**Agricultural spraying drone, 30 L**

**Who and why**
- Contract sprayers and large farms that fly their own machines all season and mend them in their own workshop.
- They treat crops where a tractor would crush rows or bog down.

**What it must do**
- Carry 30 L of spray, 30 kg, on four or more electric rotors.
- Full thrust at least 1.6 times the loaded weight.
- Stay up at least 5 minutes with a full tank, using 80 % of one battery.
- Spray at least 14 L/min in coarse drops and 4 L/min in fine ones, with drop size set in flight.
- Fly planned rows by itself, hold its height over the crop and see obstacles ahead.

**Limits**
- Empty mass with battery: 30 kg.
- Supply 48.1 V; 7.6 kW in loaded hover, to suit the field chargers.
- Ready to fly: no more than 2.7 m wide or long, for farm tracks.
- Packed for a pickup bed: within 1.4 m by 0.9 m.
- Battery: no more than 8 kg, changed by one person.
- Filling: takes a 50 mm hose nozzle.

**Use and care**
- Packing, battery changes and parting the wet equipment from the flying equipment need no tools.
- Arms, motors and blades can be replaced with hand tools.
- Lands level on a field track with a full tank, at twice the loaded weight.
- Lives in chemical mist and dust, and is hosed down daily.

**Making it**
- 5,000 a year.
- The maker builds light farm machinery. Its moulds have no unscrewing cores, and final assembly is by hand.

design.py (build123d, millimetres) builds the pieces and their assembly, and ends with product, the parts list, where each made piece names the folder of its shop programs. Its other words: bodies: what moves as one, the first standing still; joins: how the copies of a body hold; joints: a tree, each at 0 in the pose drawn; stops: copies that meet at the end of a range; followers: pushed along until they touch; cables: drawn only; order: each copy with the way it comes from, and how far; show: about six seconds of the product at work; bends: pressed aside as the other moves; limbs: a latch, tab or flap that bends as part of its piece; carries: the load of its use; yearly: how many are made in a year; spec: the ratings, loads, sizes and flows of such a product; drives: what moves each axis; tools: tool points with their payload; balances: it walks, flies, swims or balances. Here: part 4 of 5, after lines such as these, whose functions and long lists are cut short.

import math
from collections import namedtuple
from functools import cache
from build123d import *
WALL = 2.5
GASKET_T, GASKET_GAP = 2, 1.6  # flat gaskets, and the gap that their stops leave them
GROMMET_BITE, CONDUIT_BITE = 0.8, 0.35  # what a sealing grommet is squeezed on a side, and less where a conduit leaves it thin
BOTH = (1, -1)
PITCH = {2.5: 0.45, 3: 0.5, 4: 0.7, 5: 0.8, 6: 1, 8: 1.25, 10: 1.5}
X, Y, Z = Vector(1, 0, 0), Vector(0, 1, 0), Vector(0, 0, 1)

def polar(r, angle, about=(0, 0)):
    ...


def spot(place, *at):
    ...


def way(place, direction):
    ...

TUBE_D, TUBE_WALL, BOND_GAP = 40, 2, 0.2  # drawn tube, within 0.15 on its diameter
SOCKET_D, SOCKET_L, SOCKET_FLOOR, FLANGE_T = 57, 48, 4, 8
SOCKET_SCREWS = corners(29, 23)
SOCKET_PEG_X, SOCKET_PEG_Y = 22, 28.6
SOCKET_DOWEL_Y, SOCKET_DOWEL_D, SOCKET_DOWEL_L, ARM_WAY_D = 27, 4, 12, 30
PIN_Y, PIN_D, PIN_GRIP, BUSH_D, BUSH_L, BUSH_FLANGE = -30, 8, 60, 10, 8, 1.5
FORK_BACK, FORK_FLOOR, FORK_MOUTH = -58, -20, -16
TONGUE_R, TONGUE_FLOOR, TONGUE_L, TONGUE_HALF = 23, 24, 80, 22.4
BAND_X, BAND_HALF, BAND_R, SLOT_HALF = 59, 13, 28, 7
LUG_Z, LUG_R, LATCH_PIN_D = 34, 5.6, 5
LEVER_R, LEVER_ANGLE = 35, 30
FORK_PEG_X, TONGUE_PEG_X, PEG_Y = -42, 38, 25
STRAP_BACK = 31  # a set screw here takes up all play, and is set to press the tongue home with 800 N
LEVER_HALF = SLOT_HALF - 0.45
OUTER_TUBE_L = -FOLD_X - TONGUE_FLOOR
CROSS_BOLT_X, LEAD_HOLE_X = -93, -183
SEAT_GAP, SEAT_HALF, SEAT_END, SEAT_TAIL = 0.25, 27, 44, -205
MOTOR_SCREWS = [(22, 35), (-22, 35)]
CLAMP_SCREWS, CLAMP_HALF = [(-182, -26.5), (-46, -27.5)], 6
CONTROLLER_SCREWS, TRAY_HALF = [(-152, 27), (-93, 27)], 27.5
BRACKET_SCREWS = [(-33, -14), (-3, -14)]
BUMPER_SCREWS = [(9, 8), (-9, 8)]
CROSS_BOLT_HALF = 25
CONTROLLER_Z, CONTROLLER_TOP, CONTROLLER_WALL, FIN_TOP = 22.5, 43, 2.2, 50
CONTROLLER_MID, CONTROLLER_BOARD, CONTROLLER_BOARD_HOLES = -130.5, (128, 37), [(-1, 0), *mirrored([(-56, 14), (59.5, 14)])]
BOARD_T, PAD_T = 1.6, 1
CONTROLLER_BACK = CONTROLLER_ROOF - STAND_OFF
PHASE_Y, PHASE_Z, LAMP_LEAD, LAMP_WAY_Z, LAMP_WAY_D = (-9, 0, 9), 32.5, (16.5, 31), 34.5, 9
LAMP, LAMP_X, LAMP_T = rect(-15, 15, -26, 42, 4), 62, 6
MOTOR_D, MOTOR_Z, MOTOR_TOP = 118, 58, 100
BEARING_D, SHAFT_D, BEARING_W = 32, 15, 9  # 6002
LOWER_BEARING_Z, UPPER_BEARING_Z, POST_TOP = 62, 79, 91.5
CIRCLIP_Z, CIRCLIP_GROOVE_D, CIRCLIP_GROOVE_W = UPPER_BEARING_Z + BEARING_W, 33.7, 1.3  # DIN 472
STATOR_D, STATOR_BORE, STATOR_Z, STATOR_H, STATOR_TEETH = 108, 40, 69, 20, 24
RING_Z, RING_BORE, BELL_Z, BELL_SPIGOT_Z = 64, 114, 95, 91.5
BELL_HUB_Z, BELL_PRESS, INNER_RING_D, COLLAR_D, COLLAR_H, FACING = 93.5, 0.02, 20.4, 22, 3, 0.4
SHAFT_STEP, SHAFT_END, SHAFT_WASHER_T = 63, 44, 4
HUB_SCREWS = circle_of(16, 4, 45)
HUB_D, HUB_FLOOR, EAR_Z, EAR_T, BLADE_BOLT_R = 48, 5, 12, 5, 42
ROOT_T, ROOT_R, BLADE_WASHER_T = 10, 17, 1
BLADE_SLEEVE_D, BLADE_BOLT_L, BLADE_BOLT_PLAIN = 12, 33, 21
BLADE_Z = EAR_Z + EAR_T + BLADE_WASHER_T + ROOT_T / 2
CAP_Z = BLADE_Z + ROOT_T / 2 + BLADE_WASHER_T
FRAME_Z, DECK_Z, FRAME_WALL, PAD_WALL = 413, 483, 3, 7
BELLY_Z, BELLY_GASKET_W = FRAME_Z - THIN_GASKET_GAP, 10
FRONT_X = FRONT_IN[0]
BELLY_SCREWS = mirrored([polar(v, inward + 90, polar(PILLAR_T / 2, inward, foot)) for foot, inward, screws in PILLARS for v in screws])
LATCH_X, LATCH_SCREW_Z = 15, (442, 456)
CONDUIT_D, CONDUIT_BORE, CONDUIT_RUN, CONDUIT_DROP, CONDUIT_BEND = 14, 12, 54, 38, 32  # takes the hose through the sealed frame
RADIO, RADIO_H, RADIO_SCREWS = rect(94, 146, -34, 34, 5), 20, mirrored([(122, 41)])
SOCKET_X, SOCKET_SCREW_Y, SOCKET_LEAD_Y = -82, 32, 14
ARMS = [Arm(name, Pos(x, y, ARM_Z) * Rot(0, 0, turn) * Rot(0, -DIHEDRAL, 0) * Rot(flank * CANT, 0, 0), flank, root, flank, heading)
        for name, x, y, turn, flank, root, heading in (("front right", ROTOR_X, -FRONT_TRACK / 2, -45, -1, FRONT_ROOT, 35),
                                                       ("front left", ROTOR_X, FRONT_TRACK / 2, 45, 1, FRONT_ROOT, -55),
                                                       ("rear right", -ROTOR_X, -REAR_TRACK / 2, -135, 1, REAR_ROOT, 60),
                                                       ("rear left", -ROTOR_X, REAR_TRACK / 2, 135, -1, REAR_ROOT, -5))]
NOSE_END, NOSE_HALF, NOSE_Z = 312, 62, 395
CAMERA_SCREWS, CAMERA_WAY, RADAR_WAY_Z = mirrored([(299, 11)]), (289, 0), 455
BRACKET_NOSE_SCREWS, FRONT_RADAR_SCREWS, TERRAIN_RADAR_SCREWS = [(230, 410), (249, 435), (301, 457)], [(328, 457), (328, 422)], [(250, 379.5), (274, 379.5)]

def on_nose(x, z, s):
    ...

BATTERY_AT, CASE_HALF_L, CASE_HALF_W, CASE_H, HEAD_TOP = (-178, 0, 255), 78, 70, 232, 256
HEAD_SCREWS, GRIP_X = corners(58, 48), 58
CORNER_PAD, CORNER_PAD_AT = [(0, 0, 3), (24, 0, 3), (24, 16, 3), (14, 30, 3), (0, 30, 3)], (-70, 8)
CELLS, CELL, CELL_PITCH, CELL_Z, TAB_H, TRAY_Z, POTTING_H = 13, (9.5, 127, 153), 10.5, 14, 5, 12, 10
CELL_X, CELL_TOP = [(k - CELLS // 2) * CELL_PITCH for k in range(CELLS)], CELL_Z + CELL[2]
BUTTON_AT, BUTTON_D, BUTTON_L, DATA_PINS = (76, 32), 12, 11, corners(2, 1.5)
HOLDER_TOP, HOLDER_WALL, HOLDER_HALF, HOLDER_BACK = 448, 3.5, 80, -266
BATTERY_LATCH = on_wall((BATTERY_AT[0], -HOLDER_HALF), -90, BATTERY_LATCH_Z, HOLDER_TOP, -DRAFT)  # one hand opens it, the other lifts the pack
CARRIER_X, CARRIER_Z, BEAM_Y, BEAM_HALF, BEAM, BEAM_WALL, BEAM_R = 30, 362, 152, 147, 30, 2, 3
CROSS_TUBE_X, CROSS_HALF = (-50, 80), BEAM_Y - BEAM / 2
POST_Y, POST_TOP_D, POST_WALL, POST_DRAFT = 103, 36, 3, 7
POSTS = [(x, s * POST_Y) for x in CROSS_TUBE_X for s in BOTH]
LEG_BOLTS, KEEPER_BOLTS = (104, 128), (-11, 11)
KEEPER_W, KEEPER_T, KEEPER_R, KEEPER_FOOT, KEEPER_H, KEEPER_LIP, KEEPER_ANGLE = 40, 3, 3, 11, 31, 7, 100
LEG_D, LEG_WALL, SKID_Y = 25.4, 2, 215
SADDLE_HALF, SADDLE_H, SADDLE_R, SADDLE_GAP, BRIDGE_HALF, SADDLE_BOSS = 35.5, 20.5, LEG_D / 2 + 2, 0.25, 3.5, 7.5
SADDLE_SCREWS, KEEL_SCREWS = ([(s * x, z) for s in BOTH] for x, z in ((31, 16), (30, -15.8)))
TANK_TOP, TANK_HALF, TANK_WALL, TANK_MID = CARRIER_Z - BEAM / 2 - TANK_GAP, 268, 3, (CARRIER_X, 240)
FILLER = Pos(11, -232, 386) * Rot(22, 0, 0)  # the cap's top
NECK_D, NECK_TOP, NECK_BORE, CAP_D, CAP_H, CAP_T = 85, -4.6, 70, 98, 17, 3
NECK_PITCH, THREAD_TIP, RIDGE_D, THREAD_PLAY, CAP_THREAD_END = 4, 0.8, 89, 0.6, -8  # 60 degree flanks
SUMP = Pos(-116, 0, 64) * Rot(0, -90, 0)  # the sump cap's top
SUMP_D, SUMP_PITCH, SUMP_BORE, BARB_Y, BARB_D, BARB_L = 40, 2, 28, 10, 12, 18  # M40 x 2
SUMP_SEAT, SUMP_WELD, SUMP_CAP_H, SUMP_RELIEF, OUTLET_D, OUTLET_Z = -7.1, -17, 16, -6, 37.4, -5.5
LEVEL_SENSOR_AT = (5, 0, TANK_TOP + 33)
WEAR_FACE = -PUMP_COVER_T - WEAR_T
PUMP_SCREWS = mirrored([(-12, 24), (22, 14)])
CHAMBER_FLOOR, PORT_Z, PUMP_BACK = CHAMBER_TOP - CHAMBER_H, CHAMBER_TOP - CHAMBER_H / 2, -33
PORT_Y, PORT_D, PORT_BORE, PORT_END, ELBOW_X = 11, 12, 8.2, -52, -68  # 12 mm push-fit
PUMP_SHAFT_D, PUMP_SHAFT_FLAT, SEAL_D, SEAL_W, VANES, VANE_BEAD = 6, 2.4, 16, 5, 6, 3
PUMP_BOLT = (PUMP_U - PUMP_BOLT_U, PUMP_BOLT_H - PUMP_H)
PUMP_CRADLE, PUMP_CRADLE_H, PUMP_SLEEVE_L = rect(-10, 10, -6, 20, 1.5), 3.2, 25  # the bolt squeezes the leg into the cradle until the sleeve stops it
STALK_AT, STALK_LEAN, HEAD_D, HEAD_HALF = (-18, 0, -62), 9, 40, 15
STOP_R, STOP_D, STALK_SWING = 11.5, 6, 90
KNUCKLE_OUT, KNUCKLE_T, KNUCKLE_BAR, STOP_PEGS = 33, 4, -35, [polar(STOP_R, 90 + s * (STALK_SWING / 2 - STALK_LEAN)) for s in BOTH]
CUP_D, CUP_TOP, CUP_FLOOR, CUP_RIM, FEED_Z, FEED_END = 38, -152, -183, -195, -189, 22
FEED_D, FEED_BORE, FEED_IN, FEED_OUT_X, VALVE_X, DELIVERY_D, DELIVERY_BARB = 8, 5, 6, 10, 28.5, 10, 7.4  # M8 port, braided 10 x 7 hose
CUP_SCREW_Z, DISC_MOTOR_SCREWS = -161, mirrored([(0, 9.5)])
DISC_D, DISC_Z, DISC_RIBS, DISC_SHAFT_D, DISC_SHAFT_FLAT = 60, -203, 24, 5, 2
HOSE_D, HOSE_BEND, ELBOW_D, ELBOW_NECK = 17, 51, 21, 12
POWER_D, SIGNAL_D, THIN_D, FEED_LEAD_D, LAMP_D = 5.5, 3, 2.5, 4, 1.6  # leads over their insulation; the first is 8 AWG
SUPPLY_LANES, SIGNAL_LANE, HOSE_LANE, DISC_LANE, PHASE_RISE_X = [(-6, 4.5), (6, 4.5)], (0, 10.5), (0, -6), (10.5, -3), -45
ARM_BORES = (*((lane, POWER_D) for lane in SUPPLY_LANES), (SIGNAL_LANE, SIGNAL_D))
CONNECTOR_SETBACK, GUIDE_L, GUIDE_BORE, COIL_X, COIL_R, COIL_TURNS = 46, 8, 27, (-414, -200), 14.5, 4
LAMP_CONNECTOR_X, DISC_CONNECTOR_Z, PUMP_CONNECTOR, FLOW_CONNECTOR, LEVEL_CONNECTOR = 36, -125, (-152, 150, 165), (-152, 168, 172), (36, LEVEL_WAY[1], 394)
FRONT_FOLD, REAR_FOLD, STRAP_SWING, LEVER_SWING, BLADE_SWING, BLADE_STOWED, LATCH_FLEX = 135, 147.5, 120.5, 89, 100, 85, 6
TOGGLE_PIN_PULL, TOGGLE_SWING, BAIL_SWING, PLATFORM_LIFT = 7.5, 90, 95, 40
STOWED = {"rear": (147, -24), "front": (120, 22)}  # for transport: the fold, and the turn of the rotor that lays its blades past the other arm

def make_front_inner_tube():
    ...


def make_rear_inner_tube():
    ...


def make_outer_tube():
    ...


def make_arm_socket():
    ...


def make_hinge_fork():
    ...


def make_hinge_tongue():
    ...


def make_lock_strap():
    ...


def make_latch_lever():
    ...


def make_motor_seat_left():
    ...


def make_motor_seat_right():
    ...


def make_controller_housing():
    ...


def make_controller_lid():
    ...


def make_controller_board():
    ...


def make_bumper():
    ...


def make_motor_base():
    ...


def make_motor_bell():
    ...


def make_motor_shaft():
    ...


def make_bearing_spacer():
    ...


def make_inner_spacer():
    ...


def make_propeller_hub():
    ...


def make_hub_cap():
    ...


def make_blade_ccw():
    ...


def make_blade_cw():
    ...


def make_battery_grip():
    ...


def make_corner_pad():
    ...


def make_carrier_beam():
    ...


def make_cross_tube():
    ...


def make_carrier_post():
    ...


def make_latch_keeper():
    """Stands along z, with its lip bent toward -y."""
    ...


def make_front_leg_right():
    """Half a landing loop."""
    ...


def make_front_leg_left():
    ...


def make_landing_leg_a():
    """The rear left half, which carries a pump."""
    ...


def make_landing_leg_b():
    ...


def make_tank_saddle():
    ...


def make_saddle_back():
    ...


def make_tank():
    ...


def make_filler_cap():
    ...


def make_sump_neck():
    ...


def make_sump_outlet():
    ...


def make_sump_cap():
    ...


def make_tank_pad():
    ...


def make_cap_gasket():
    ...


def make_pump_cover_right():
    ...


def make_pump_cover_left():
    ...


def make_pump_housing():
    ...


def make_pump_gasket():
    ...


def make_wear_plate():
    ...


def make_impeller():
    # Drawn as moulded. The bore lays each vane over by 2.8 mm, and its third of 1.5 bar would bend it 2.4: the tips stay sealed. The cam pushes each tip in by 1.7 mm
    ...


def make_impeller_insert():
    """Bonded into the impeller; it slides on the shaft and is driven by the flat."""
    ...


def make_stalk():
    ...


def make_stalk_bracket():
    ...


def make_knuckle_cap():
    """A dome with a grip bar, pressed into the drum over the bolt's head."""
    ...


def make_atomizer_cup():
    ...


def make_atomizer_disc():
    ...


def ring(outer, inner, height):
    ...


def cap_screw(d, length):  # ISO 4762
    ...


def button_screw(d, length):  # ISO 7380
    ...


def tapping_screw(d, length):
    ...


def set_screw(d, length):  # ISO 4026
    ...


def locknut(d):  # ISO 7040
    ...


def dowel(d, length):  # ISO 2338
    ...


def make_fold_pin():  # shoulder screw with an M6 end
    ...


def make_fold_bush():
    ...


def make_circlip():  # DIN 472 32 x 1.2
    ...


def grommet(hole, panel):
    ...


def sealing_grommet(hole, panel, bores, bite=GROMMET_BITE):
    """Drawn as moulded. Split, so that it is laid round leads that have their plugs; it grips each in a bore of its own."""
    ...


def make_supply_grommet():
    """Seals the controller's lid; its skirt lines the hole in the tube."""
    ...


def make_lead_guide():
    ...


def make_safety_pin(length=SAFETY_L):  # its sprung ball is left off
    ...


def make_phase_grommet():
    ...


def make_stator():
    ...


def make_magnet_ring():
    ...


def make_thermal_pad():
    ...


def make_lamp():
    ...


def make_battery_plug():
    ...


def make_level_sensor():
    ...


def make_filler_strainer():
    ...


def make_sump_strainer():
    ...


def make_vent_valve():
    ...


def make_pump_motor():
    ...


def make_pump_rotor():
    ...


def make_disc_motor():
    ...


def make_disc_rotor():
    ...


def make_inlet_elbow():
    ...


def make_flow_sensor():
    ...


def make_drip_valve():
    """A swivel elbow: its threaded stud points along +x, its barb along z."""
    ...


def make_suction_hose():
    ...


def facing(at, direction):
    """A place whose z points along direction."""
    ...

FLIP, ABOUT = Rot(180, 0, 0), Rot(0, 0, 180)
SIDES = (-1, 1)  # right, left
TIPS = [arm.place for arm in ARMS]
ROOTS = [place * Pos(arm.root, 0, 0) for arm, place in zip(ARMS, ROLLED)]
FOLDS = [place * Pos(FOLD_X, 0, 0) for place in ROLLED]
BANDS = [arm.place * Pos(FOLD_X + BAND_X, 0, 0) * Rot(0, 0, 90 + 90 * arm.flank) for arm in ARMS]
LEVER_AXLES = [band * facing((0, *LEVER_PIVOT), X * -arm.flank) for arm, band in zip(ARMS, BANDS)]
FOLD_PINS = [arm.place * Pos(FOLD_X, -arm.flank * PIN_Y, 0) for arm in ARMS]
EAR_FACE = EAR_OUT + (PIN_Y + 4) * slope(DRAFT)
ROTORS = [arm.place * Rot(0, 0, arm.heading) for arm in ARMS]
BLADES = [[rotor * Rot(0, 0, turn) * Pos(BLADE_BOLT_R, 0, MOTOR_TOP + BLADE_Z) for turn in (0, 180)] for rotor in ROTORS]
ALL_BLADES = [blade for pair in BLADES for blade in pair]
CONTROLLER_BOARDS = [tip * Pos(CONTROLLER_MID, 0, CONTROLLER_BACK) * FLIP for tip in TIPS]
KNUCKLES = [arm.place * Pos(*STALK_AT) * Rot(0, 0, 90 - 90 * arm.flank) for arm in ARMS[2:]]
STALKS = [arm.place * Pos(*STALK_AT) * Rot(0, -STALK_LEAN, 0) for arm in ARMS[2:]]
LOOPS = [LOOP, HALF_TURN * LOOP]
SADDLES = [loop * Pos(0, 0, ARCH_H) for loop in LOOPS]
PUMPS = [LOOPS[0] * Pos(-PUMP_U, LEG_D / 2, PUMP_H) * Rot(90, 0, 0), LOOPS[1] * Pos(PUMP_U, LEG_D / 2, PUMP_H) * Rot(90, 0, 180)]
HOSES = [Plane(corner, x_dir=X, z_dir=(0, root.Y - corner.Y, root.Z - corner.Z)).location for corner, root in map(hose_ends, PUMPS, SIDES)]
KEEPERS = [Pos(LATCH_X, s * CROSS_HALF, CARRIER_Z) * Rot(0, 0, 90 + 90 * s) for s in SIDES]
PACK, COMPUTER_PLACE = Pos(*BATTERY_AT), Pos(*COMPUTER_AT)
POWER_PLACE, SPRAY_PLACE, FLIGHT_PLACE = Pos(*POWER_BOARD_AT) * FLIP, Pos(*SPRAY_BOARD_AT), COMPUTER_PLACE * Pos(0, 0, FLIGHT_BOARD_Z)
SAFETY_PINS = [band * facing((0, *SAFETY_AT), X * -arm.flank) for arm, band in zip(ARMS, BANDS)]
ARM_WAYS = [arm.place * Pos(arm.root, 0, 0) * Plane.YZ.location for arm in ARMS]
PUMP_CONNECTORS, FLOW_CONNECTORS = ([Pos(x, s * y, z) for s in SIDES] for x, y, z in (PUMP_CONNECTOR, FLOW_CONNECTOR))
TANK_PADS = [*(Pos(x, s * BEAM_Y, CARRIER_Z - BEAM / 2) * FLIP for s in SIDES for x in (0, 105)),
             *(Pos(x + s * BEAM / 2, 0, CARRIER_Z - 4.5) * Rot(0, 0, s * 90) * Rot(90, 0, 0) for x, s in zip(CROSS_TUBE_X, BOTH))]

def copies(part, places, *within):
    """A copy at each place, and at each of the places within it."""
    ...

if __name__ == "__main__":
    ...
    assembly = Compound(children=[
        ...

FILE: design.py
        Pos(SOCKET_X, 0, DECK_Z) * make_battery_plug(),  # Battery plug-1
        PACK * Pos(0, 0, HEAD_TOP) * make_battery_grip(),  # Battery grip-1
        *copies(tapping_screw(3.5, 13), [PACK * Pos(s * GRIP_X, 0, HEAD_TOP + 4) for s in SIDES]),  # Grip screw
        *copies(make_corner_pad(), [PACK, PACK * ABOUT], *(Pos(CORNER_PAD_AT[0], y, CORNER_PAD_AT[1]) * Rot(90, 0, 0) for y in (PAD_T - CASE_HALF_W, CASE_HALF_W))),  # Corner pad
        *copies(sealing_grommet(ARM_WAY_D, PAD_WALL, ARM_BORES), ARM_WAYS[:2]),  # Arm grommet
        *copies(sealing_grommet(ARM_WAY_D, PAD_WALL, (*ARM_BORES, (HOSE_LANE, CONDUIT_D), (DISC_LANE, SIGNAL_D)), CONDUIT_BITE), ARM_WAYS[2:]),  # Rear arm grommet
        *copies(dowel(SOCKET_DOWEL_D, SOCKET_DOWEL_L), ARM_WAYS, *(Pos(s * SOCKET_DOWEL_Y, 0, -SOCKET_DOWEL_L / 2) for s in SIDES)),  # Socket dowel
        *copies(make_arm_socket(), ROOTS),  # Arm socket
        *copies(cap_screw(5, 16), [arm.place * Pos(arm.root, 0, 0) for arm in ARMS], *(facing((FLANGE_T, y, z), X) for y, z in SOCKET_SCREWS)),  # Socket screw
        *copies(button_screw(5, 12), ROOTS, facing((SOCKET_PEG_X, SOCKET_PEG_Y, 0), Y)),  # Socket peg screw
        *copies(make_front_inner_tube(), ROOTS[:2], Pos(SOCKET_FLOOR, 0, 0)),  # Front inner tube
        *copies(make_rear_inner_tube(), ROOTS[2:], Pos(SOCKET_FLOOR, 0, 0)),  # Rear inner tube
        *copies(make_hinge_fork(), FOLDS),  # Hinge fork
        *copies(button_screw(5, 8), FOLDS, facing((FORK_PEG_X, -PEG_Y, 0), -Y)),  # Fork peg screw
        *copies(make_hinge_tongue(), FOLDS),  # Hinge tongue
        *copies(button_screw(5, 8), FOLDS, facing((TONGUE_PEG_X, -PEG_Y, 0), -Y)),  # Tongue peg screw
        *copies(make_fold_bush(), FOLD_PINS, Pos(0, 0, TONGUE_HALF), FLIP * Pos(0, 0, TONGUE_HALF)),  # Fold bush
        *copies(make_fold_pin(), FOLD_PINS, Pos(0, 0, EAR_FACE)),  # Fold pin
        *copies(locknut(6), FOLD_PINS, FLIP * Pos(0, 0, EAR_FACE)),  # Fold nut
        *copies(make_lock_strap(), BANDS, Rot(LEVER_ANGLE, 0, 0)),  # Lock strap
        *copies(set_screw(6, 8), BANDS, facing((0, -STRAP_BACK, 0), -Y)),  # Strap screw
        *copies(dowel(LATCH_PIN_D, 2 * BAND_HALF), BANDS, facing((-BAND_HALF, 0, -LUG_Z), X)),  # Strap pin
        *copies(dowel(LATCH_PIN_D, 2 * BAND_HALF), BANDS, facing((-BAND_HALF, 0, LUG_Z), X)),  # Catch pin
        *copies(make_latch_lever(), BANDS),  # Latch lever
        *copies(button_screw(5, 35), LEVER_AXLES, Pos(0, 0, BAND_HALF - 0.2)),  # Lever screw
        *copies(locknut(5), LEVER_AXLES, FLIP * Pos(0, 0, BAND_HALF - 0.2)),  # Lever nut
        *copies(ring(10, 5.3, 0.5), LEVER_AXLES, Pos(0, 0, LEVER_HALF), FLIP * Pos(0, 0, LEVER_HALF)),  # Lever wave washer
        *copies(make_safety_pin(), SAFETY_PINS, Pos(0, 0, BAND_HALF - 0.2)),  # Safety pin
        *copies(make_outer_tube(), TIPS, Pos(-OUTER_TUBE_L, 0, 0)),  # Outer tube
        *copies(make_lead_guide(), FOLDS, Pos(FORK_FLOOR - GUIDE_L, 0, 0), Pos(TONGUE_FLOOR, 0, 0)),  # Lead guide
        *copies(ring(9, POWER_D, 30), ARM_WAYS, *(Pos(*lane, -CONNECTOR_SETBACK) for lane in SUPPLY_LANES)),  # Supply connector
        *copies(ring(8.5, POWER_D, 15), TIPS, *(Pos(PHASE_RISE_X, y, PHASE_Z + 17) for y in PHASE_Y)),  # Phase connector
        *copies(ring(5.5, LAMP_D, 20), TIPS, facing((LAMP_CONNECTOR_X, 0, LAMP_WAY_Z), X)),  # Lamp connector
        *copies(make_motor_seat_left(), TIPS),  # Motor seat left
        *copies(make_motor_seat_right(), TIPS),  # Motor seat right
        *copies(cap_screw(3, 16), TIPS, *(facing((x, CLAMP_HALF, z), Y) for x, z in CLAMP_SCREWS)),  # Clamp screw
        *copies(locknut(3), TIPS, *(facing((x, -CLAMP_HALF, z), -Y) for x, z in CLAMP_SCREWS)),  # Clamp nut
        *copies(button_screw(5, 60), TIPS, facing((CROSS_BOLT_X, CROSS_BOLT_HALF, 0), Y)),  # Cross bolt
        *copies(locknut(5), TIPS, facing((CROSS_BOLT_X, -CROSS_BOLT_HALF, 0), -Y)),  # Cross nut
        *copies(make_controller_housing(), TIPS),  # Controller housing
        *copies(make_phase_grommet(), TIPS),  # Phase grommet
        *copies(make_thermal_pad(), TIPS, Pos(CONTROLLER_MID, 0, CONTROLLER_BACK)),  # Thermal pad
        *copies(make_controller_board(), CONTROLLER_BOARDS),  # Controller board
        *copies(button_screw(3, 6), CONTROLLER_BOARDS, *(Pos(x, y, BOARD_T) for x, y in CONTROLLER_BOARD_HOLES)),  # Controller board screw
        *copies(make_controller_lid(), TIPS, Pos(0, 0, -BOND_GAP)),  # Controller lid
        *copies(make_supply_grommet(), TIPS, Pos(LEAD_HOLE_X, 0, CONTROLLER_Z - BOND_GAP)),  # Supply grommet
        *copies(cap_screw(3, 8), TIPS, *(facing((x, s * TRAY_HALF, z), Y * s) for s in SIDES for x, z in CONTROLLER_SCREWS)),  # Controller screw
        *copies(make_bumper(), TIPS),  # Bumper
        *copies(make_lamp(), TIPS),  # Lamp
        *copies(button_screw(3, 30), TIPS, *(facing((LAMP_X + LAMP_T - 2, y, z), X) for y, z in BUMPER_SCREWS)),  # Bumper screw
        *copies(make_motor_base(), TIPS),  # Motor base
        *copies(grommet(LAMP_WAY_D, WALL), TIPS, *(facing((s * 28, 0, LAMP_WAY_Z), X * s) for s in SIDES)),  # Lamp grommet
        *copies(ring(12, 6.4, 1.6), TIPS, *(facing((x, s * SEAT_HALF, z), Y * s) for s in SIDES for x, z in MOTOR_SCREWS)),  # Motor washer
        *copies(button_screw(6, 18), TIPS, *(facing((x, s * (SEAT_HALF + 1.6), z), Y * s) for s in SIDES for x, z in MOTOR_SCREWS)),  # Motor screw
        *copies(make_stator(), TIPS, Pos(0, 0, STATOR_Z)),  # Stator
        *copies(ring(BEARING_D, 21.2, BEARING_W), TIPS, Pos(0, 0, LOWER_BEARING_Z), Pos(0, 0, UPPER_BEARING_Z)),  # Bearing outer ring
        *copies(ring(INNER_RING_D, SHAFT_D, BEARING_W), TIPS, Pos(0, 0, LOWER_BEARING_Z), Pos(0, 0, UPPER_BEARING_Z)),  # Bearing inner ring
        *copies(make_bearing_spacer(), TIPS, Pos(0, 0, LOWER_BEARING_Z + BEARING_W)),  # Bearing spacer
        *copies(make_circlip(), TIPS, Pos(0, 0, CIRCLIP_Z)),  # Circlip
        *copies(make_motor_shaft(), ROTORS),  # Motor shaft
        *copies(make_motor_bell(), ROTORS),  # Motor bell
        *copies(make_magnet_ring(), ROTORS, Pos(0, 0, RING_Z)),  # Magnet ring
        *copies(make_inner_spacer(), ROTORS, Pos(0, 0, LOWER_BEARING_Z + BEARING_W)),  # Inner spacer
        *copies(ring(20, 10.5, SHAFT_WASHER_T), ROTORS, Pos(0, 0, LOWER_BEARING_Z - SHAFT_WASHER_T)),  # Shaft washer
        *copies(locknut(10), ROTORS, Pos(0, 0, LOWER_BEARING_Z - SHAFT_WASHER_T) * FLIP),  # Shaft nut
        *copies(make_propeller_hub(), ROTORS, Pos(0, 0, MOTOR_TOP)),  # Propeller hub
        *copies(cap_screw(5, 12), ROTORS, *(Pos(x, y, MOTOR_TOP + HUB_FLOOR) for x, y in HUB_SCREWS)),  # Hub screw
        *copies(make_blade_ccw(), [blade for arm, pair in zip(ARMS, BLADES) if arm.spin > 0 for blade in pair]),  # Blade ccw
        *copies(make_blade_cw(), [blade for arm, pair in zip(ARMS, BLADES) if arm.spin < 0 for blade in pair]),  # Blade cw
        *copies(ring(BLADE_SLEEVE_D, 8.1, ROOT_T + 2 * BLADE_WASHER_T), ALL_BLADES, Pos(0, 0, EAR_Z + EAR_T - BLADE_Z)),  # Blade sleeve
        *copies(ring(26, BLADE_SLEEVE_D + 0.2, BLADE_WASHER_T), ALL_BLADES, FLIP * Pos(0, 0, ROOT_T / 2), Pos(0, 0, ROOT_T / 2)),  # Blade washer
        *copies(make_hub_cap(), ROTORS, Pos(0, 0, MOTOR_TOP + CAP_Z)),  # Hub cap
        *copies(button_screw(8, BLADE_BOLT_L), ALL_BLADES, Pos(0, 0, CAP_Z + EAR_T - BLADE_Z)),  # Blade bolt
        *copies(locknut(8), ALL_BLADES, Pos(0, 0, EAR_Z - BLADE_Z) * FLIP),  # Blade nut
        *copies(make_stalk_bracket(), KNUCKLES),  # Stalk bracket
        *copies(button_screw(4, 10), KNUCKLES, *(facing((x - STALK_AT[0], SEAT_HALF + KNUCKLE_T, z - STALK_AT[2]), Y) for x, z in BRACKET_SCREWS)),  # Stalk bracket screw
        *copies(dowel(STOP_D, 20), [stalk * facing((x, arm.flank * (KNUCKLE_OUT - 3), z), Y * -arm.flank) for arm, stalk in zip(ARMS[2:], STALKS) for x, z in [polar(STOP_R, 45)]]),  # Stop peg
        *copies(make_stalk(), STALKS),  # Stalk
        *copies(button_screw(6, 60), KNUCKLES, facing((0, KNUCKLE_OUT, 0), Y)),  # Stalk bolt
        *copies(make_knuckle_cap(), KNUCKLES, Pos(0, KNUCKLE_OUT, 0) * Rot(-90, 0, 0)),  # Knuckle cap
        *copies(ring(HEAD_D - 2, 6.4, 1.6), KNUCKLES, facing((0, -HEAD_HALF, 0), -Y)),  # Stalk washer
        *copies(ring(12, 6.2, 0.7), KNUCKLES, facing((0, -HEAD_HALF - 1.6, 0), -Y)),  # Stalk spring washer
        *copies(locknut(6), KNUCKLES, facing((0, -HEAD_HALF - 2.3, 0), -Y)),  # Stalk nut
        *copies(make_atomizer_cup(), STALKS),  # Atomizer cup
        *copies(button_screw(3, 8), STALKS, *(facing((0, s * 22.8, CUP_SCREW_Z), Y * s) for s in SIDES)),  # Cup screw
        *copies(make_disc_motor(), STALKS),  # Disc motor
        *copies(make_disc_rotor(), STALKS),  # Disc rotor
        *copies(button_screw(3, 8), STALKS, *(Pos(x, y, CUP_FLOOR - WALL) * FLIP for x, y in DISC_MOTOR_SCREWS)),  # Disc motor screw
        *copies(make_atomizer_disc(), STALKS, Pos(0, 0, DISC_Z)),  # Atomizer disc
        *copies(button_screw(3, 8), STALKS, Pos(0, 0, DISC_Z) * FLIP),  # Disc screw
        *copies(make_drip_valve(), STALKS, Pos(VALVE_X, 0, FEED_Z) * ABOUT),  # Drip valve
        *copies(ring(7, SIGNAL_D, 26), STALKS, Pos(0, 0, DISC_CONNECTOR_Z)),  # Disc connector
        *copies(make_carrier_beam(), [Pos(CARRIER_X, s * BEAM_Y, CARRIER_Z) for s in SIDES]),  # Carrier beam
        *copies(make_cross_tube(), [Pos(x, 0, CARRIER_Z) * Rot(0, 0, 90) for x in CROSS_TUBE_X]),  # Cross tube
        *copies(make_carrier_post(), [Pos(x, y, CARRIER_Z + BEAM / 2) for x, y in POSTS]),  # Carrier post
        *copies(tapping_screw(4.8, 13), [Pos(x, y, CARRIER_Z + BEAM / 2 + POST_WALL) for x, y in POSTS]),  # Post screw
        *copies(make_latch_keeper(), KEEPERS),  # Latch keeper
        *copies(ring(8, 5.3, BEAM), KEEPERS, *(facing((x, 0, 0), -Y) for x in KEEPER_BOLTS)),  # Keeper sleeve
        *copies(button_screw(5, 40), KEEPERS, *(facing((x, -BEAM, 0), -Y) for x in KEEPER_BOLTS)),  # Keeper bolt
        *copies(locknut(5), KEEPERS, *(facing((x, KEEPER_T, 0), Y) for x in KEEPER_BOLTS)),  # Keeper nut
        LOOPS[0] * make_front_leg_right(),  # Front leg right-1
        LOOPS[1] * ABOUT * make_front_leg_left(),  # Front leg left-1
        LOOPS[1] * make_landing_leg_a(),  # Landing leg A-1
        LOOPS[0] * ABOUT * make_landing_leg_b(),  # Landing leg B-1
        *copies(button_screw(5, 40), [facing((CARRIER_X + end * x, s * (CROSS_HALF + BEAM), CARRIER_Z), Y * s) for s in SIDES for end in BOTH for x in LEG_BOLTS]),  # Leg bolt
        *copies(locknut(5), [facing((CARRIER_X + end * x, s * CROSS_HALF, CARRIER_Z), Y * -s) for s in SIDES for end in BOTH for x in LEG_BOLTS]),  # Leg nut
        *copies(make_tank_saddle(), SADDLES, ABOUT),  # Tank saddle
        *copies(make_saddle_back(), SADDLES),  # Saddle back
        *copies(button_screw(3, 14), SADDLES, *(facing((x, s * SADDLE_BOSS, z), Y * s) for s, row in zip(SIDES, (SADDLE_SCREWS, KEEL_SCREWS)) for x, z in row)),  # Saddle screw
        make_tank(),  # Tank-1
        *copies(make_tank_pad(), TANK_PADS),  # Tank pad
        FILLER * make_filler_cap(),  # Filler cap-1
        FILLER * Pos(0, 0, -5) * make_cap_gasket(),  # Cap gasket-1
        FILLER * make_vent_valve(),  # Vent valve-1
        FILLER * Pos(0, 0, NECK_TOP) * make_filler_strainer(),  # Filler strainer-1
        SUMP * make_sump_cap(),  # Sump cap-1
        SUMP * make_sump_neck(),  # Sump neck-1
        SUMP * make_sump_outlet(),  # Sump outlet-1
        Pos(*LEVEL_SENSOR_AT) * grommet(20, TANK_WALL),  # Sensor grommet-1

        SUMP * Pos(0, 0, OUTLET_Z - 2) * make_sump_strainer(),  # Sump strainer-1
        Pos(*LEVEL_SENSOR_AT) * make_level_sensor(),  # Level sensor-1
        PUMPS[0] * make_pump_cover_right(),  # Pump cover right-1
        PUMPS[1] * make_pump_cover_left(),  # Pump cover left-1
        *copies(button_screw(6, 35), [pump * Pos(PUMP_BOLT[0], -s * PUMP_BOLT[1], LEG_D) for pump, s in zip(PUMPS, SIDES)]),  # Pump bolt
        *copies(ring(8, 6.2, PUMP_SLEEVE_L), [pump * Pos(PUMP_BOLT[0], -s * PUMP_BOLT[1], 0) for pump, s in zip(PUMPS, SIDES)]),  # Pump sleeve
        *copies(make_pump_gasket(), PUMPS, Pos(0, 0, WEAR_FACE - GASKET_T)),  # Pump gasket
        *copies(make_wear_plate(), PUMPS, Pos(0, 0, WEAR_FACE)),  # Wear plate
        *copies(make_pump_housing(), PUMPS),  # Pump housing
        *copies(make_impeller(), PUMPS, Pos(0, 0, CHAMBER_FLOOR) * Rot(0, 0, 180 / VANES)),  # Impeller
        *copies(make_impeller_insert(), PUMPS, Pos(0, 0, CHAMBER_FLOOR) * Rot(0, 0, 180 / VANES)),  # Impeller insert
        *copies(ring(SEAL_D + 0.3, PUMP_SHAFT_D, SEAL_W), PUMPS, Pos(0, 0, PUMP_BACK)),  # Shaft seal
        *copies(make_pump_motor(), PUMPS),  # Pump motor
        *copies(make_pump_rotor(), PUMPS, Rot(0, 0, 180 / VANES)),  # Pump rotor
        *copies(button_screw(4, 40), PUMPS, *(Pos(x, y, 0) for x, y in PUMP_SCREWS)),  # Pump screw
        *copies(make_inlet_elbow(), HOSES),  # Inlet elbow
        *copies(make_suction_hose(), HOSES),  # Suction hose
        *copies(ring(HOSE_D + 1.2, HOSE_D - 0.2, 6), [place for hose, s in zip(HOSES, SIDES) for place in (hose * Pos(0, 0, ELBOW_NECK + 5), SUMP * Pos(0, s * BARB_Y, 6))]),  # Hose clip
        *copies(make_flow_sensor(), [pump * Pos(ELBOW_X, -s * PORT_Y, PORT_Z) * Rot(90 * s, 0, 0) for pump, s in zip(PUMPS, SIDES)]),  # Flow sensor
        *copies(ring(14, FEED_LEAD_D, 45), PUMP_CONNECTORS),  # Pump connector
        *copies(ring(7, THIN_D, 26), [*FLOW_CONNECTORS, facing(LEVEL_CONNECTOR, X)]),  # Sensor connector
    ])


# ---------------------------------------------------------------- product
# Screws in tapped metal or plain nuts carry a locking patch, which their names do not say
# Spring washers, friction washers and open grommets are drawn as fitted, and hose barbs without their ridges
BLACK, COATED, ANODISED, RED, STEEL, DARK = "#26272a plastic", "#2a2b2e paint", "#2a2b2e anodised", "#d3293a plastic", "stainless steel", "blackened steel"
MADE = [("aluminium A380", COATED, ["Centre frame", "Belly cover", "Arm socket", "Hinge fork", "Hinge tongue", "Lock strap", "Motor seat left", "Motor seat right", "Controller housing",
                                    "Motor base", "Motor bell", "Tank saddle", "Saddle back", "Stalk bracket", "Atomizer cup", "Pump cover right", "Pump cover left"]),
        ("aluminium A380", "#d3293a paint", ["Latch lever"]),
        ("aluminium A380", "#aeb2ba paint", ["Spray box lid", "Computer case", "Computer lid"]),
        ("aluminium 6061-T6", ANODISED, ["Front inner tube", "Rear inner tube", "Outer tube", "Carrier beam", "Cross tube", "Landing leg A", "Landing leg B",
                                         "Front leg right", "Front leg left", "Propeller hub", "Hub cap"]),
        ("aluminium 6061-T6", "aluminium", ["Bearing spacer", "Inner spacer"]),
        ("aluminium 6063-T6", ANODISED, ["Cell sleeve"]),
        ("stainless steel 420", STEEL, ["Motor shaft"]),
        ("stainless steel 304", STEEL, ["Latch keeper"]),
        ("stainless steel 316", STEEL, ["Wear plate"]),
        ("sintered stainless steel", STEEL, ["Impeller insert"]),
        ("PA6-GF30", BLACK, ["Side panel right", "Side panel left", "Handle", "Spray box", "Nose housing", "Battery holder", "Battery grip", "Controller lid",
                             "Stalk", "Knuckle cap", "Carrier post", "Radar bracket", "Radar bracket left"]),
        ("PA6-GF30", BLACK, ["Blade ccw", "Blade cw"]),
        ("ASA", RED, ["Nose cover"]),
        ("TPU", RED, ["Bumper"]),
        ("PC-ABS V0", "#8d9094 plastic", ["Battery case"]),
        ("PC-ABS V0", BLACK, ["Battery head", "Cell tray"]),
        ("acetal (POM)", BLACK, ["Battery latch", "Pump housing", "Atomizer disc"]),
        ("HDPE", "#dfe1d3 plastic", ["Tank", "Sump neck"]),
        ("PP", "#3b3a38 plastic", ["Filler cap", "Sump cap", "Sump outlet"]),
        ("rubber FKM", "black rubber", ["Impeller", "Pump gasket", "Cap gasket"]),
        ("rubber EPDM", "black rubber", ["Corner pad", "Spray box gasket"]),
        ("rubber NBR", "black rubber", ["Belly gasket", "Computer gasket"]),
        ("foam", "black rubber", ["Tank pad"]),
        ("FR4", "green plastic", ["Power board", "Spray board", "Flight board", "Controller board"])]
STANDARD = [(STEEL, {"Panel screw": "ISO7380 M4x8", "Toggle screw": "ISO7380 M4x12", "Antenna nut": "ISO4035 M8", "Radar bracket screw": "ISO7380 M4x12", "Radar bracket nut": "ISO10511 M4",
                     "Tongue peg screw": "ISO7380 M5x8", "Fold nut": "ISO7040 M6", "Strap pin": "ISO2338 5x26", "Catch pin": "ISO2338 5x26",
                     "Controller screw": "ISO4762 M3x8", "Motor washer": "ISO7089 M6", "Motor screw": "ISO7380 M6x18",
                     "Bearing outer ring": "BEARING 6002", "Bearing inner ring": "BEARING 6002", "Shaft nut": "ISO7040 M10",
                     "Hub screw": "ISO4762 M5x12", "Stop peg": "ISO2338 6x20", "Cup screw": "ISO7380 M3x8", "Socket dowel": "ISO2338 4x12", "Radio screw": "ISO7380 M4x10",
                     "Disc motor screw": "ISO7380 M3x8", "Disc screw": "ISO7380 M3x8", "Saddle screw": "ISO7380 M3x14", "Pump bolt": "ISO7380 M6x35",
                     "Handle screw": "TAPPING 4.2x19", "Power board screw": "ISO7380 M3x8", "Spray box screw": "ISO4762 M4x35",
                     "Spray board screw": "TAPPING 2.9x9.5", "Nose screw": "ISO7380 M5x10", "Cover screw": "ISO7380 M4x10", "Cover front screw": "TAPPING 4.2x13",
                     "Damper screw": "ISO7380 M3x6", "Flight board screw": "ISO7380 M3x6", "Computer screw": "ISO7380 M3x8", "Camera screw": "ISO7380 M3x8",
                     "Holder screw": "ISO7380 M5x12", "Battery socket screw": "ISO7380 M4x10", "Battery head screw": "TAPPING 2.9x13",
                     "Controller board screw": "ISO7380 M3x6", "Post screw": "TAPPING 4.8x13", "Keeper nut": "ISO7040 M5", "Leg nut": "ISO7040 M5"}),
            (DARK, {"Belly screw": "ISO4762 M5x12", "Strap screw": "ISO4026 M6x8", "Battery latch nut": "ISO4032 M3",
                    "Radar screw": "ISO7380 M4x8", "Battery latch screw": "ISO7380 M3x8", "Grip screw": "TAPPING 3.5x13", "Socket screw": "ISO4762 M5x16",
                    "Socket peg screw": "ISO7380 M5x12", "Fork peg screw": "ISO7380 M5x8", "Lever screw": "ISO7380 M5x35", "Lever nut": "ISO7040 M5",
                    "Clamp screw": "ISO4762 M3x16", "Clamp nut": "ISO10511 M3", "Cross bolt": "ISO7380 M5x60", "Cross nut": "ISO7040 M5",
                    "Bumper screw": "ISO7380 M3x30", "Blade nut": "ISO7040 M8", "Stalk bracket screw": "ISO7380 M4x10",
                    "Stalk bolt": "ISO7380 M6x60", "Stalk nut": "ISO7040 M6", "Keeper bolt": "ISO7380 M5x40", "Leg bolt": "ISO7380 M5x40", "Pump screw": "ISO7380 M4x40"})]


def thread(male, d, at, along, length, pitch=None):
    return {"male": male, "d": d, "pitch": pitch or PITCH[d], "from": Vector(at), "to": Vector(at) + along * length}


def bought(name, material, finish, grams, **more):
    return {"bought": name, "material": material, "finish": finish, "grams": grams, **more}


def radar_threads(screws):
    return [thread(False, 4, on_nose(x, z, s).position, way(on_nose(x, z, s), -Z), 8) for x, z in screws for s in BOTH]


ROTOR_MOTOR = "frameless brushless outrunner motor 108 x 20, 85 rpm/V, 48 V 2000 W, 4800 W peak"
PUMP_MOTOR = "sealed brushless motor 42 mm, 48 V 100 W, 3600 rpm, with two ball bearings"
DISC_MOTOR = "sealed brushless motor 28 mm, 48 V 100 W, 16000 rpm, with two ball bearings"
TOGGLE = "toggle latch with an adjustable wire bail, 2 kN"
PIECES = {**{name: {"folder": name.lower().replace(" ", "_"), "material": material, "finish": finish} for material, finish, names in MADE for name in names},
          **{name: {"bought": size, "finish": finish} for finish, sizes in STANDARD for name, size in sizes.items()},
          "Stator": bought(ROTOR_MOTOR, "electrical steel M270-35A", "copper", 720),
          "Magnet ring": bought(ROTOR_MOTOR, "steel", COATED, 275),
          "Pump motor": bought(PUMP_MOTOR, "aluminium", COATED, 210, threads=[thread(False, 4, (x, y, PUMP_BACK), -Z, 8) for x, y in PUMP_SCREWS]),
          "Pump rotor": bought(PUMP_MOTOR, "stainless steel 316", STEEL, 80),
          "Disc motor": bought(DISC_MOTOR, "aluminium", COATED, 70, threads=[*(thread(False, 3, (x, y, CUP_FLOOR), Z, 7) for x, y in DISC_MOTOR_SCREWS),
                                                                             *(thread(False, 3, (0, s * 14, CUP_SCREW_Z), Y * -s, 5) for s in BOTH)]),
          "Disc rotor": bought(DISC_MOTOR, "stainless steel 316", STEEL, 28, threads=[thread(False, 3, (0, 0, DISC_Z + 0.3), Z, 9.7)]),
          "Fold pin": bought("low-head shoulder screw 8 x 60, M6", "stainless steel 304", DARK, 27, threads=[thread(True, 6, (0, 0, -PIN_GRIP), -Z, 10)]),
          "Blade bolt": bought(f"button-head propeller bolt M8 x {BLADE_BOLT_L}, class 10.9, plain for {BLADE_BOLT_PLAIN}", "steel", DARK, 15,
                               threads=[thread(True, 8, (0, 0, -BLADE_BOLT_PLAIN), -Z, BLADE_BOLT_L - BLADE_BOLT_PLAIN)]),
          "Blade sleeve": bought("ground spacer sleeve 12 x 8.1 x 12", "stainless steel 420", STEEL, 5.8),
          "Shaft washer": bought("hardened thrust washer 20 x 10.5 x 4", "stainless steel 420", STEEL, 7),
          "Safety pin": bought("ball detent pin 3 x 30 with a knob", "stainless steel 304", STEEL, 3.5),
          "Fold bush": bought("flanged plain bush 8 x 10 x 9.5", "phosphor bronze", "bronze", 3.6),
          "Keeper sleeve": bought("spacer sleeve 8 x 5.3 x 30", "stainless steel 304", STEEL, 6.5),
          "Pump sleeve": bought("spacer sleeve 8 x 6.2 x 25", "stainless steel 304", STEEL, 4),
          "Lever wave washer": bought("wave spring washer 5.3 x 10, 40 N", "stainless spring steel 301", STEEL, 0.15),
          "Stalk washer": bought("wide washer 6.4 x 38 x 1.6", "stainless steel 304", DARK, 14),
          "Stalk spring washer": bought("disc spring washer 12 x 6.2 x 0.6, 0.95 high when free, 530 N as fitted", "stainless spring steel 301", STEEL, 0.4),
          "Way grommet": bought("grommet 22 x 19", "rubber EPDM", "black rubber", 1.5),
          "Belly grommet": bought("split sealing grommet 32 mm, three bores", "rubber EPDM", "black rubber", 5),
          "Level grommet": bought("split sealing grommet 20 mm, one bore", "rubber EPDM", "black rubber", 2),
          "Nose grommet": bought("split sealing grommet 22 mm, three bores", "rubber EPDM", "black rubber", 4),
          "Supply grommet": bought("sealing grommet 22 mm with a skirt, three bores", "rubber EPDM", "black rubber", 2),
          "Computer grommet": bought("split sealing grommet 10 x 42, three bores and a breather membrane", "rubber EPDM", "black rubber", 3),
          "Lead guide": bought("cable protection bush 36 x 27 for tube ends", "TPE", "black rubber", 3),
          "Hose conduit": bought("smooth conduit elbow 14 x 12", "PA6", BLACK, 4, flexible=True),
          "Sensor grommet": bought("sealing grommet 20 x 17", "rubber FKM", "black rubber", 1.5),
          "Lamp grommet": bought("grommet 9 x 6", "rubber EPDM", "black rubber", 0.5),
          "Arm grommet": bought("split sealing grommet 30 mm, three bores", "rubber EPDM", "black rubber", 8),
          "Rear arm grommet": bought("split sealing grommet 30 mm, five bores", "rubber EPDM", "black rubber", 6),
          "Phase grommet": bought("sealing grommet for four leads", "rubber EPDM", "black rubber", 0.9),
          "Circlip": bought("circlip DIN 472 32 x 1.2", "stainless spring steel 301", STEEL, 2, flexible=True),
          "Blade washer": bought("PTFE friction washer 12 x 26, 1.05 thick when free", "PTFE", BLACK, 1),
          "Thermal pad": bought("self-adhesive insulating thermal gap pad 1 mm, 6 W/m K", "silicone", "grey rubber", 3),
          "Lamp": bought("sealed LED navigation lamp 12 V 1 W", "PC", "#8a2434 plastic", 14),
          "Antenna": bought("active dual-band helical RTK antenna 3.3 V with a sealed M8 stud", "ASA", BLACK, 28, threads=[thread(True, 8, (0, 0, 0), -Z, 10)]),
          "Toggle latch": bought(TOGGLE, "stainless steel 304", "#3a3b3e paint", 42),
          "Toggle lever": bought(TOGGLE, "stainless steel 304", COATED, 36),
          "Toggle bail": bought(TOGGLE, "stainless steel 304", STEEL, 30),
          "Toggle pin": bought("ball detent pin 3 x 12 with a knob", "stainless steel 304", STEEL, 2.7),
          "Front radar": bought("sealed imaging radar module 12 V 8 W", "PC", BLACK, 330, threads=radar_threads(FRONT_RADAR_SCREWS)),
          "Terrain radar": bought("sealed terrain radar module 12 V 3 W", "PC", BLACK, 170, threads=radar_threads(TERRAIN_RADAR_SCREWS)),
          "Camera": bought("sealed Ethernet pilot camera 12 V 2 W", "aluminium", BLACK, 35, threads=[thread(False, 3, (x, y, NOSE_Z), -Z, 8) for x, y in CAMERA_SCREWS]),
          "Radio": bought("sealed radio module for control, telemetry and video, 2.4 and 5.8 GHz, 12 V 6 W, with serial and camera ports", "aluminium", COATED, 95),
          "Link antenna": bought("self-adhesive dipole antenna 2.4 and 5.8 GHz", "PC", BLACK, 5),
          "Power button": bought("sealed push button 12 mm with a four-step charge lamp, 5 V", "stainless steel 304", STEEL, 8, threads=[thread(True, BUTTON_D, (0, 0, 0), -Z, BUTTON_L, 0.75)]),
          "Button nut": bought("panel nut M12 x 0.75", "brass", STEEL, 2, threads=[thread(False, BUTTON_D, (0, 0, 0), Z, 3, 0.75)]),
          "Potting": bought("potting resin", "silicone", "black rubber", 150),
          "Damper": bought("silicone bobbin mount 10 x 10, M3", "silicone", "black rubber", 2, threads=[thread(True, 3, (0, 0, 10), Z, 5), thread(False, 3, (0, 0, 0), Z, 4.5)]),
          "Battery socket": bought("sealed blade connector socket 60 V 250 A, 400 A peak, with floating contacts and four signal pins", "PBT-GF30", BLACK, 45),
          "Battery plug": bought("sealed blade connector plug 60 V 250 A, 400 A peak, with four signal pins", "PBT-GF30", BLACK, 35),
          "Supply connector": bought("in-line bullet connector pair 6 mm, 120 A, in polarised latching sleeves", "brass", BLACK, 7),
          "Phase connector": bought("in-line bullet connector pair 6 mm, 120 A, 200 A peak, sleeved", "brass", BLACK, 4),
          "Sensor connector": bought("keyed sealed in-line connector pair for sensor leads, 3 poles", "PA6", BLACK, 1.5),
          "Disc connector": bought("keyed sealed in-line connector pair, 3 poles, 60 V 5 A", "PA6", BLACK, 2),
          "Pump connector": bought("keyed sealed in-line connector pair with a screw ring, 3 poles, 60 V 10 A", "PA6", BLACK, 12),
          "Lamp connector": bought("keyed sealed in-line connector pair, 2 poles", "PA6", BLACK, 0.8),
          "Cell": bought("lithium polymer pouch cell 3.7 V 17.5 Ah 15 C, 25 C peak", "aluminium", "aluminium", 360),
          "Cell wrap": bought("self-adhesive insulating foam", "foam", "black rubber", 53),
          "Battery manager": bought("13S battery protection board 48 V 250 A, 400 A peak, with thermistor, fuse, main switch, precharge, button input and CAN", "FR4", "green plastic", 190),
          "Level sensor": bought("capacitive level sensor 300 mm, 5 V, with a barbed neck", "PP", BLACK, 55),
          "Filler strainer": bought("strainer basket 69 mm", "PP", "white plastic", 14),
          "Sump strainer": bought("hose washer 37 mm with strainer", "rubber FKM", "black rubber", 4),
          "Vent valve": bought("push-in vent valve 12 mm, 20 L/min", "silicone", "white rubber", 1),
          "Shaft seal": bought("lip seal 6 x 16 x 5", "rubber FKM", "black rubber", 2),
          "Inlet elbow": bought("push-fit elbow 12 mm with collet and O-ring, to 12 mm barb", "PP", "#d9d6c4 plastic", 8),
          "Flow sensor": bought("push-fit elbow 12 mm with flow sensor 5 V and a quick coupling for 10 x 7 hose", "PP", "#d9d6c4 plastic", 18),
          "Drip valve": bought("swivel elbow with a sealed M8 stud, anti-drip valve and a union for 10 x 7 hose", "PP", "white plastic", 4,
                               threads=[thread(True, FEED_D, (VALVE_X - FEED_END, 0, 0), X, FEED_IN)]),
          "Suction hose": bought("chemical hose 12 x 17", "silicone", "#cdbf94 rubber", 28, flexible=True),
          "Hose clip": bought("ear hose clip 17 mm", "stainless steel 304", STEEL, 2)}
PIECES["Sump neck"]["threads"] = [thread(True, SUMP_D, (0, 0, SUMP_SEAT), -Z, SUMP_SEAT - SUMP_WELD, SUMP_PITCH)]
PIECES["Sump cap"]["threads"] = [thread(False, SUMP_D, (0, 0, -SUMP_CAP_H), Z, SUMP_CAP_H + SUMP_RELIEF, SUMP_PITCH)]

# Copies to one arm, side or aircraft, where there are several
EACH = {name: count for count, names in {
    2: ["Toggle screw", "Antenna", "Antenna nut", "Handle", "Cover screw", "Cover front screw", "Camera screw", "Battery socket screw", "Grip screw",
        "Battery latch screw", "Battery latch nut", "Supply connector", "Lamp grommet", "Socket dowel", "Lead guide", "Blade sleeve", "Radio screw", "Link antenna",
        "Battery case", "Fold bush", "Lever wave washer", "Clamp screw", "Clamp nut", "Computer grommet", "Belly grommet", "Keeper sleeve", "Bumper screw", "Bearing outer ring", "Bearing inner ring",
        "Blade bolt", "Blade nut", "Stalk bracket screw", "Cup screw", "Disc motor screw", "Cross tube", "Keeper bolt", "Keeper nut", "Hose clip"],
    4: ["Handle screw", "Power board screw", "Spray box screw", "Spray board screw", "Nose screw", "Damper", "Damper screw", "Flight board screw", "Computer screw",
        "Radar screw", "Holder screw", "Battery head screw", "Corner pad", "Socket screw", "Controller screw", "Motor washer", "Motor screw", "Hub screw", "Blade washer",
        "Carrier post", "Post screw", "Leg bolt", "Leg nut", "Pump screw", "Saddle screw"],
    3: ["Phase connector", "Sensor connector", "Radar bracket screw", "Radar bracket nut"],
    len(CONTROLLER_BOARD_HOLES): ["Controller board screw"], len(TANK_PADS): ["Tank pad"], 8: ["Panel screw"],
    len(BELLY_SCREWS): ["Belly screw"], CELLS: ["Cell"]}.items() for name in names}


def of(k, *names):
    """The copies that belong to arm or side k."""
    return [f"{name}-{k * EACH.get(name, 1) + j + 1}" for name in names for j in range(EACH.get(name, 1))]


def joined(k, first, second, how):
    return [[a, b, how] for a in of(k, first) for b in of(k, second)]


def blades(k):
    return [f"Blade {'ccw' if ARMS[k].spin > 0 else 'cw'}-{k // 2 * 2 + j}" for j in (1, 2)]


def steps(place, k, *rows):
    """Steps of assembly from rows of (piece, copies or group; the side it comes from and the travel, or how it is formed in place)."""
    out = []
    for what, *move in rows:
        if isinstance(what, dict):
            out.append(what)
        put = ["@" + what["group"]] if isinstance(what, dict) else of(k, what) if isinstance(what, str) else what
        out.append({"put": put, **({"from": way(place, move[0]), "travel": move[1]} if len(move) == 2 else {"in_place": move[0]} if move else {})})
    return out


def group(name, place, k, *rows):
    return {"group": name, "steps": steps(place, k, *rows)}


def hinge(name, on, moves, place, axis, span=None, **more):
    return {"name": name, "type": "hinge", "on": on, "moves": moves, "at": place.position, "axis": way(place, axis), **({"range": span} if span else {}), **more}


def run(body, place, *points):
    """Points of a cable as (x, y, z, direction)."""
    return [[body, spot(place, *p[:3]), way(place, Vector(p[3]).normalized())] for p in points]


def cable(d, finish, *runs):
    return {"d": d, "finish": finish, "through": [point for part in runs for point in part]}


WORLD, LEAD, PLUS, HOSE = Pos(), "black rubber", "red rubber", "#d5cdb0 rubber"
BODIES = {"carrier": ["Carrier beam-1"],
          "battery": of(0, "Battery case", "Cell sleeve", "Cell tray", "Cell wrap", "Cell", "Battery manager", "Potting", "Battery head", "Power button", "Button nut",
                        "Battery head screw", "Battery plug", "Battery grip", "Grip screw", "Corner pad"),
          "filler cap": of(0, "Filler cap", "Cap gasket", "Vent valve")}
LIMBS = [{"name": "battery latch", "of": "Battery latch-1", "box": [[-10, 29, -7], [10, 90, 1]], "at": spot(BATTERY_LATCH, 0, 29, -HOLDER_WALL - 1.3),
          "axis": way(BATTERY_LATCH, X), "range": [0, LATCH_FLEX]}]
# The flight platform stands on four cones of the carrier, and lifts off when both toggle latches are open
RELEASED = {side + part: to for part, to in ((" toggle pin", TOGGLE_PIN_PULL), (" toggle", TOGGLE_SWING), (" bail", BAIL_SWING)) for side in ("right", "left")}
JOINTS = [{"name": "platform", "type": "slide", "on": "carrier", "moves": "frame", "at": (LATCH_X, 0, BELLY_Z - WALL), "axis": Z, "range": [0, PLATFORM_LIFT], "comes_out": True,
           "lifts_off": True, "after": RELEASED},
          {"name": "battery", "type": "slide", "on": "frame", "moves": "battery", "at": BATTERY_AT, "axis": Z, "range": [0, 260], "comes_out": True,
           "holds_by": "hand", "after": {limb["name"]: LATCH_FLEX for limb in LIMBS}},  # latched when home, carried once lifted
          {"name": "filler cap", "type": "screw", "on": "carrier", "moves": "filler cap", "at": FILLER.position, "axis": way(FILLER, Z), "pitch": NECK_PITCH,
           "range": [0, 1080], "comes_out": True}]
JOINS = [["Battery case-1", "Battery case-2", "weld"],  # ultrasonic
         *joined(0, "Cell sleeve", "Battery case", "glue"), *joined(0, "Cell wrap", "Cell sleeve", "glue"), *joined(0, "Cell", "Cell wrap", "glue"), *joined(0, "Cell", "Battery manager", "solder"),
         *joined(0, "Battery plug", "Battery head", "glue"), *([f"Corner pad-{n}", f"Battery case-{m}", "glue"] for n, m in ((1, 2), (2, 1), (3, 1), (4, 2))),
         *([f"Carrier beam-{n}", tube, "weld"] for n in (1, 2) for tube in of(0, "Cross tube")),  # TIG
         *joined(0, "Sump neck", "Tank", "weld"),  # spin weld
         *joined(0, "Sensor grommet", "Tank", "snap"), *joined(0, "Level sensor", "Sensor grommet", "snap"), *joined(0, "Filler strainer", "Tank", "rests"),
         *joined(0, "Vent valve", "Filler cap", "snap"), *joined(0, "Cap gasket", "Filler cap", "press"), *joined(0, "Spray box gasket", "Spray box", "glue"),
         *joined(0, "Way grommet", "Centre frame", "snap"), *joined(0, "Belly grommet", "Belly cover", "snap"), *joined(0, "Level grommet", "Belly cover", "snap"),
         *joined(0, "Nose grommet", "Centre frame", "snap"), *joined(0, "Computer grommet", "Computer lid", "snap"), *joined(0, "Link antenna", "Nose housing", "glue"),
         *joined(0, "Cell tray", "Cell sleeve", "glue"), *joined(0, "Potting", "Cell sleeve", "glue"), *joined(0, "Potting", "Battery manager", "glue"),
         *([strip, tube, "glue"] for strip, tube in zip(of(0, "Tank pad"), [f"Carrier beam-{n}" for n in (1, 1, 2, 2)] + of(0, "Cross tube")))]
BLADES_ACROSS = {f"{arm.name} rotor": (90 - arm.heading) * arm.spin % 360 for arm in ARMS}
BLADES_ASIDE = {name: turn + STOWED[name.split()[0]][1] for name, turn in BLADES_ACROSS.items()}
STOPS = [{"joint": "battery", "at": 0, "between": ["Battery case-1", "Battery holder-1"]}, {"joint": "platform", "at": 0, "between": ["Belly cover-1", "Carrier post-1"]}]
DRIVES, FOLLOWERS, ARM_STEPS, SIDE_STEPS, PROPELLER_STEPS = [], [], [], [], []

# Rails and leads
#   48.1 V, 160 A hovering and 400 A for seconds: cells, battery manager with the main switch, plug, socket, two 4 AWG leads, power board.
#   Stop: the power button on the battery's head opens the main switch by its own lead; the operator's stop does so by radio, flight board and CAN.
#   The switch closes only on a press of the button with the presence pins mated, after it has precharged the 3.9 mF of the boards; the blades mate dead.
#   48.1 V, 40 A hovering and 100 A peak: power board, two 8 AWG leads in each arm, controller board; 70 A and 140 A: three 8 AWG phase leads, stator.
#   All eight motors run on back-EMF, with shunts that limit their current, and no brake or encoder.
#   48.1 V, 10 A fused: power board, two 16 AWG leads, spray board, whose four bridges feed the pump motors and the disc motors by a lead each.
#   12 V, 1.7 A of 3: converter on the power board; flight board, radars, radio and through it the camera. Gate drivers and lamps have a converter on their own board.
#   5 V and 3.3 V: regulators on each board, for chips, level sensor and flow sensors; the RTK receivers feed their antennas through the coaxial leads.
#   CAN, 500 kbit/s, runs in the signal leads to controllers, spray board, radars and battery. Commands and RTK corrections come by the radio, which sends the video.
#   Frame, spray box, flight computer, controllers and cell can are sealed; the nose and the arms drain. The carrier parts at five connectors and two hose couplings.
#   A fold draws up to 104 mm of lead from the coil in the outer tube, and 77 mm of hose through its conduit from the loop behind the tank.
RADIO_PORT = (RADIO[1][0], DECK_Z + RADIO_H / 2)
MANAGER_TOP = CELL_TOP + POTTING_H


def from_flight_board(plug):
    """Straight up through the lid's grommet."""
    return run("frame", FLIGHT_PLACE, (*plug, BOARD_T, Z), (*plug, 21, Z))


def to_radio(y):
    return run("frame", WORLD, (FRONT_X, y, RADIO_PORT[1], -X), (RADIO_PORT[0], y, RADIO_PORT[1], -X))


def coil(body, place, lane):
    """The slack for the fold: a lead opens out from its lane into loose turns along the tube's wall, and closes again."""
    (first, last), r, angle, ramp = COIL_X, math.hypot(*lane), math.degrees(math.atan2(lane[1], lane[0])), 0.2

    def at(t):
        near = min(t, 1 - t, ramp) / ramp
        turned_by = (min(t, 1 - t) - ramp * near * (1 - near / 2)) / (1 - ramp)
        return Vector(first + (last - first) * t, *polar(r + (COIL_R - r) * near ** 2 * (3 - 2 * near), angle + 360 * COIL_TURNS * (turned_by if t < 0.5 else 1 - turned_by)))
    count = 6 * COIL_TURNS
    return run(body, place, *((*at(k / count), at((k + 0.01) / count) - at((k - 0.01) / count)) for k in range(count + 1)))
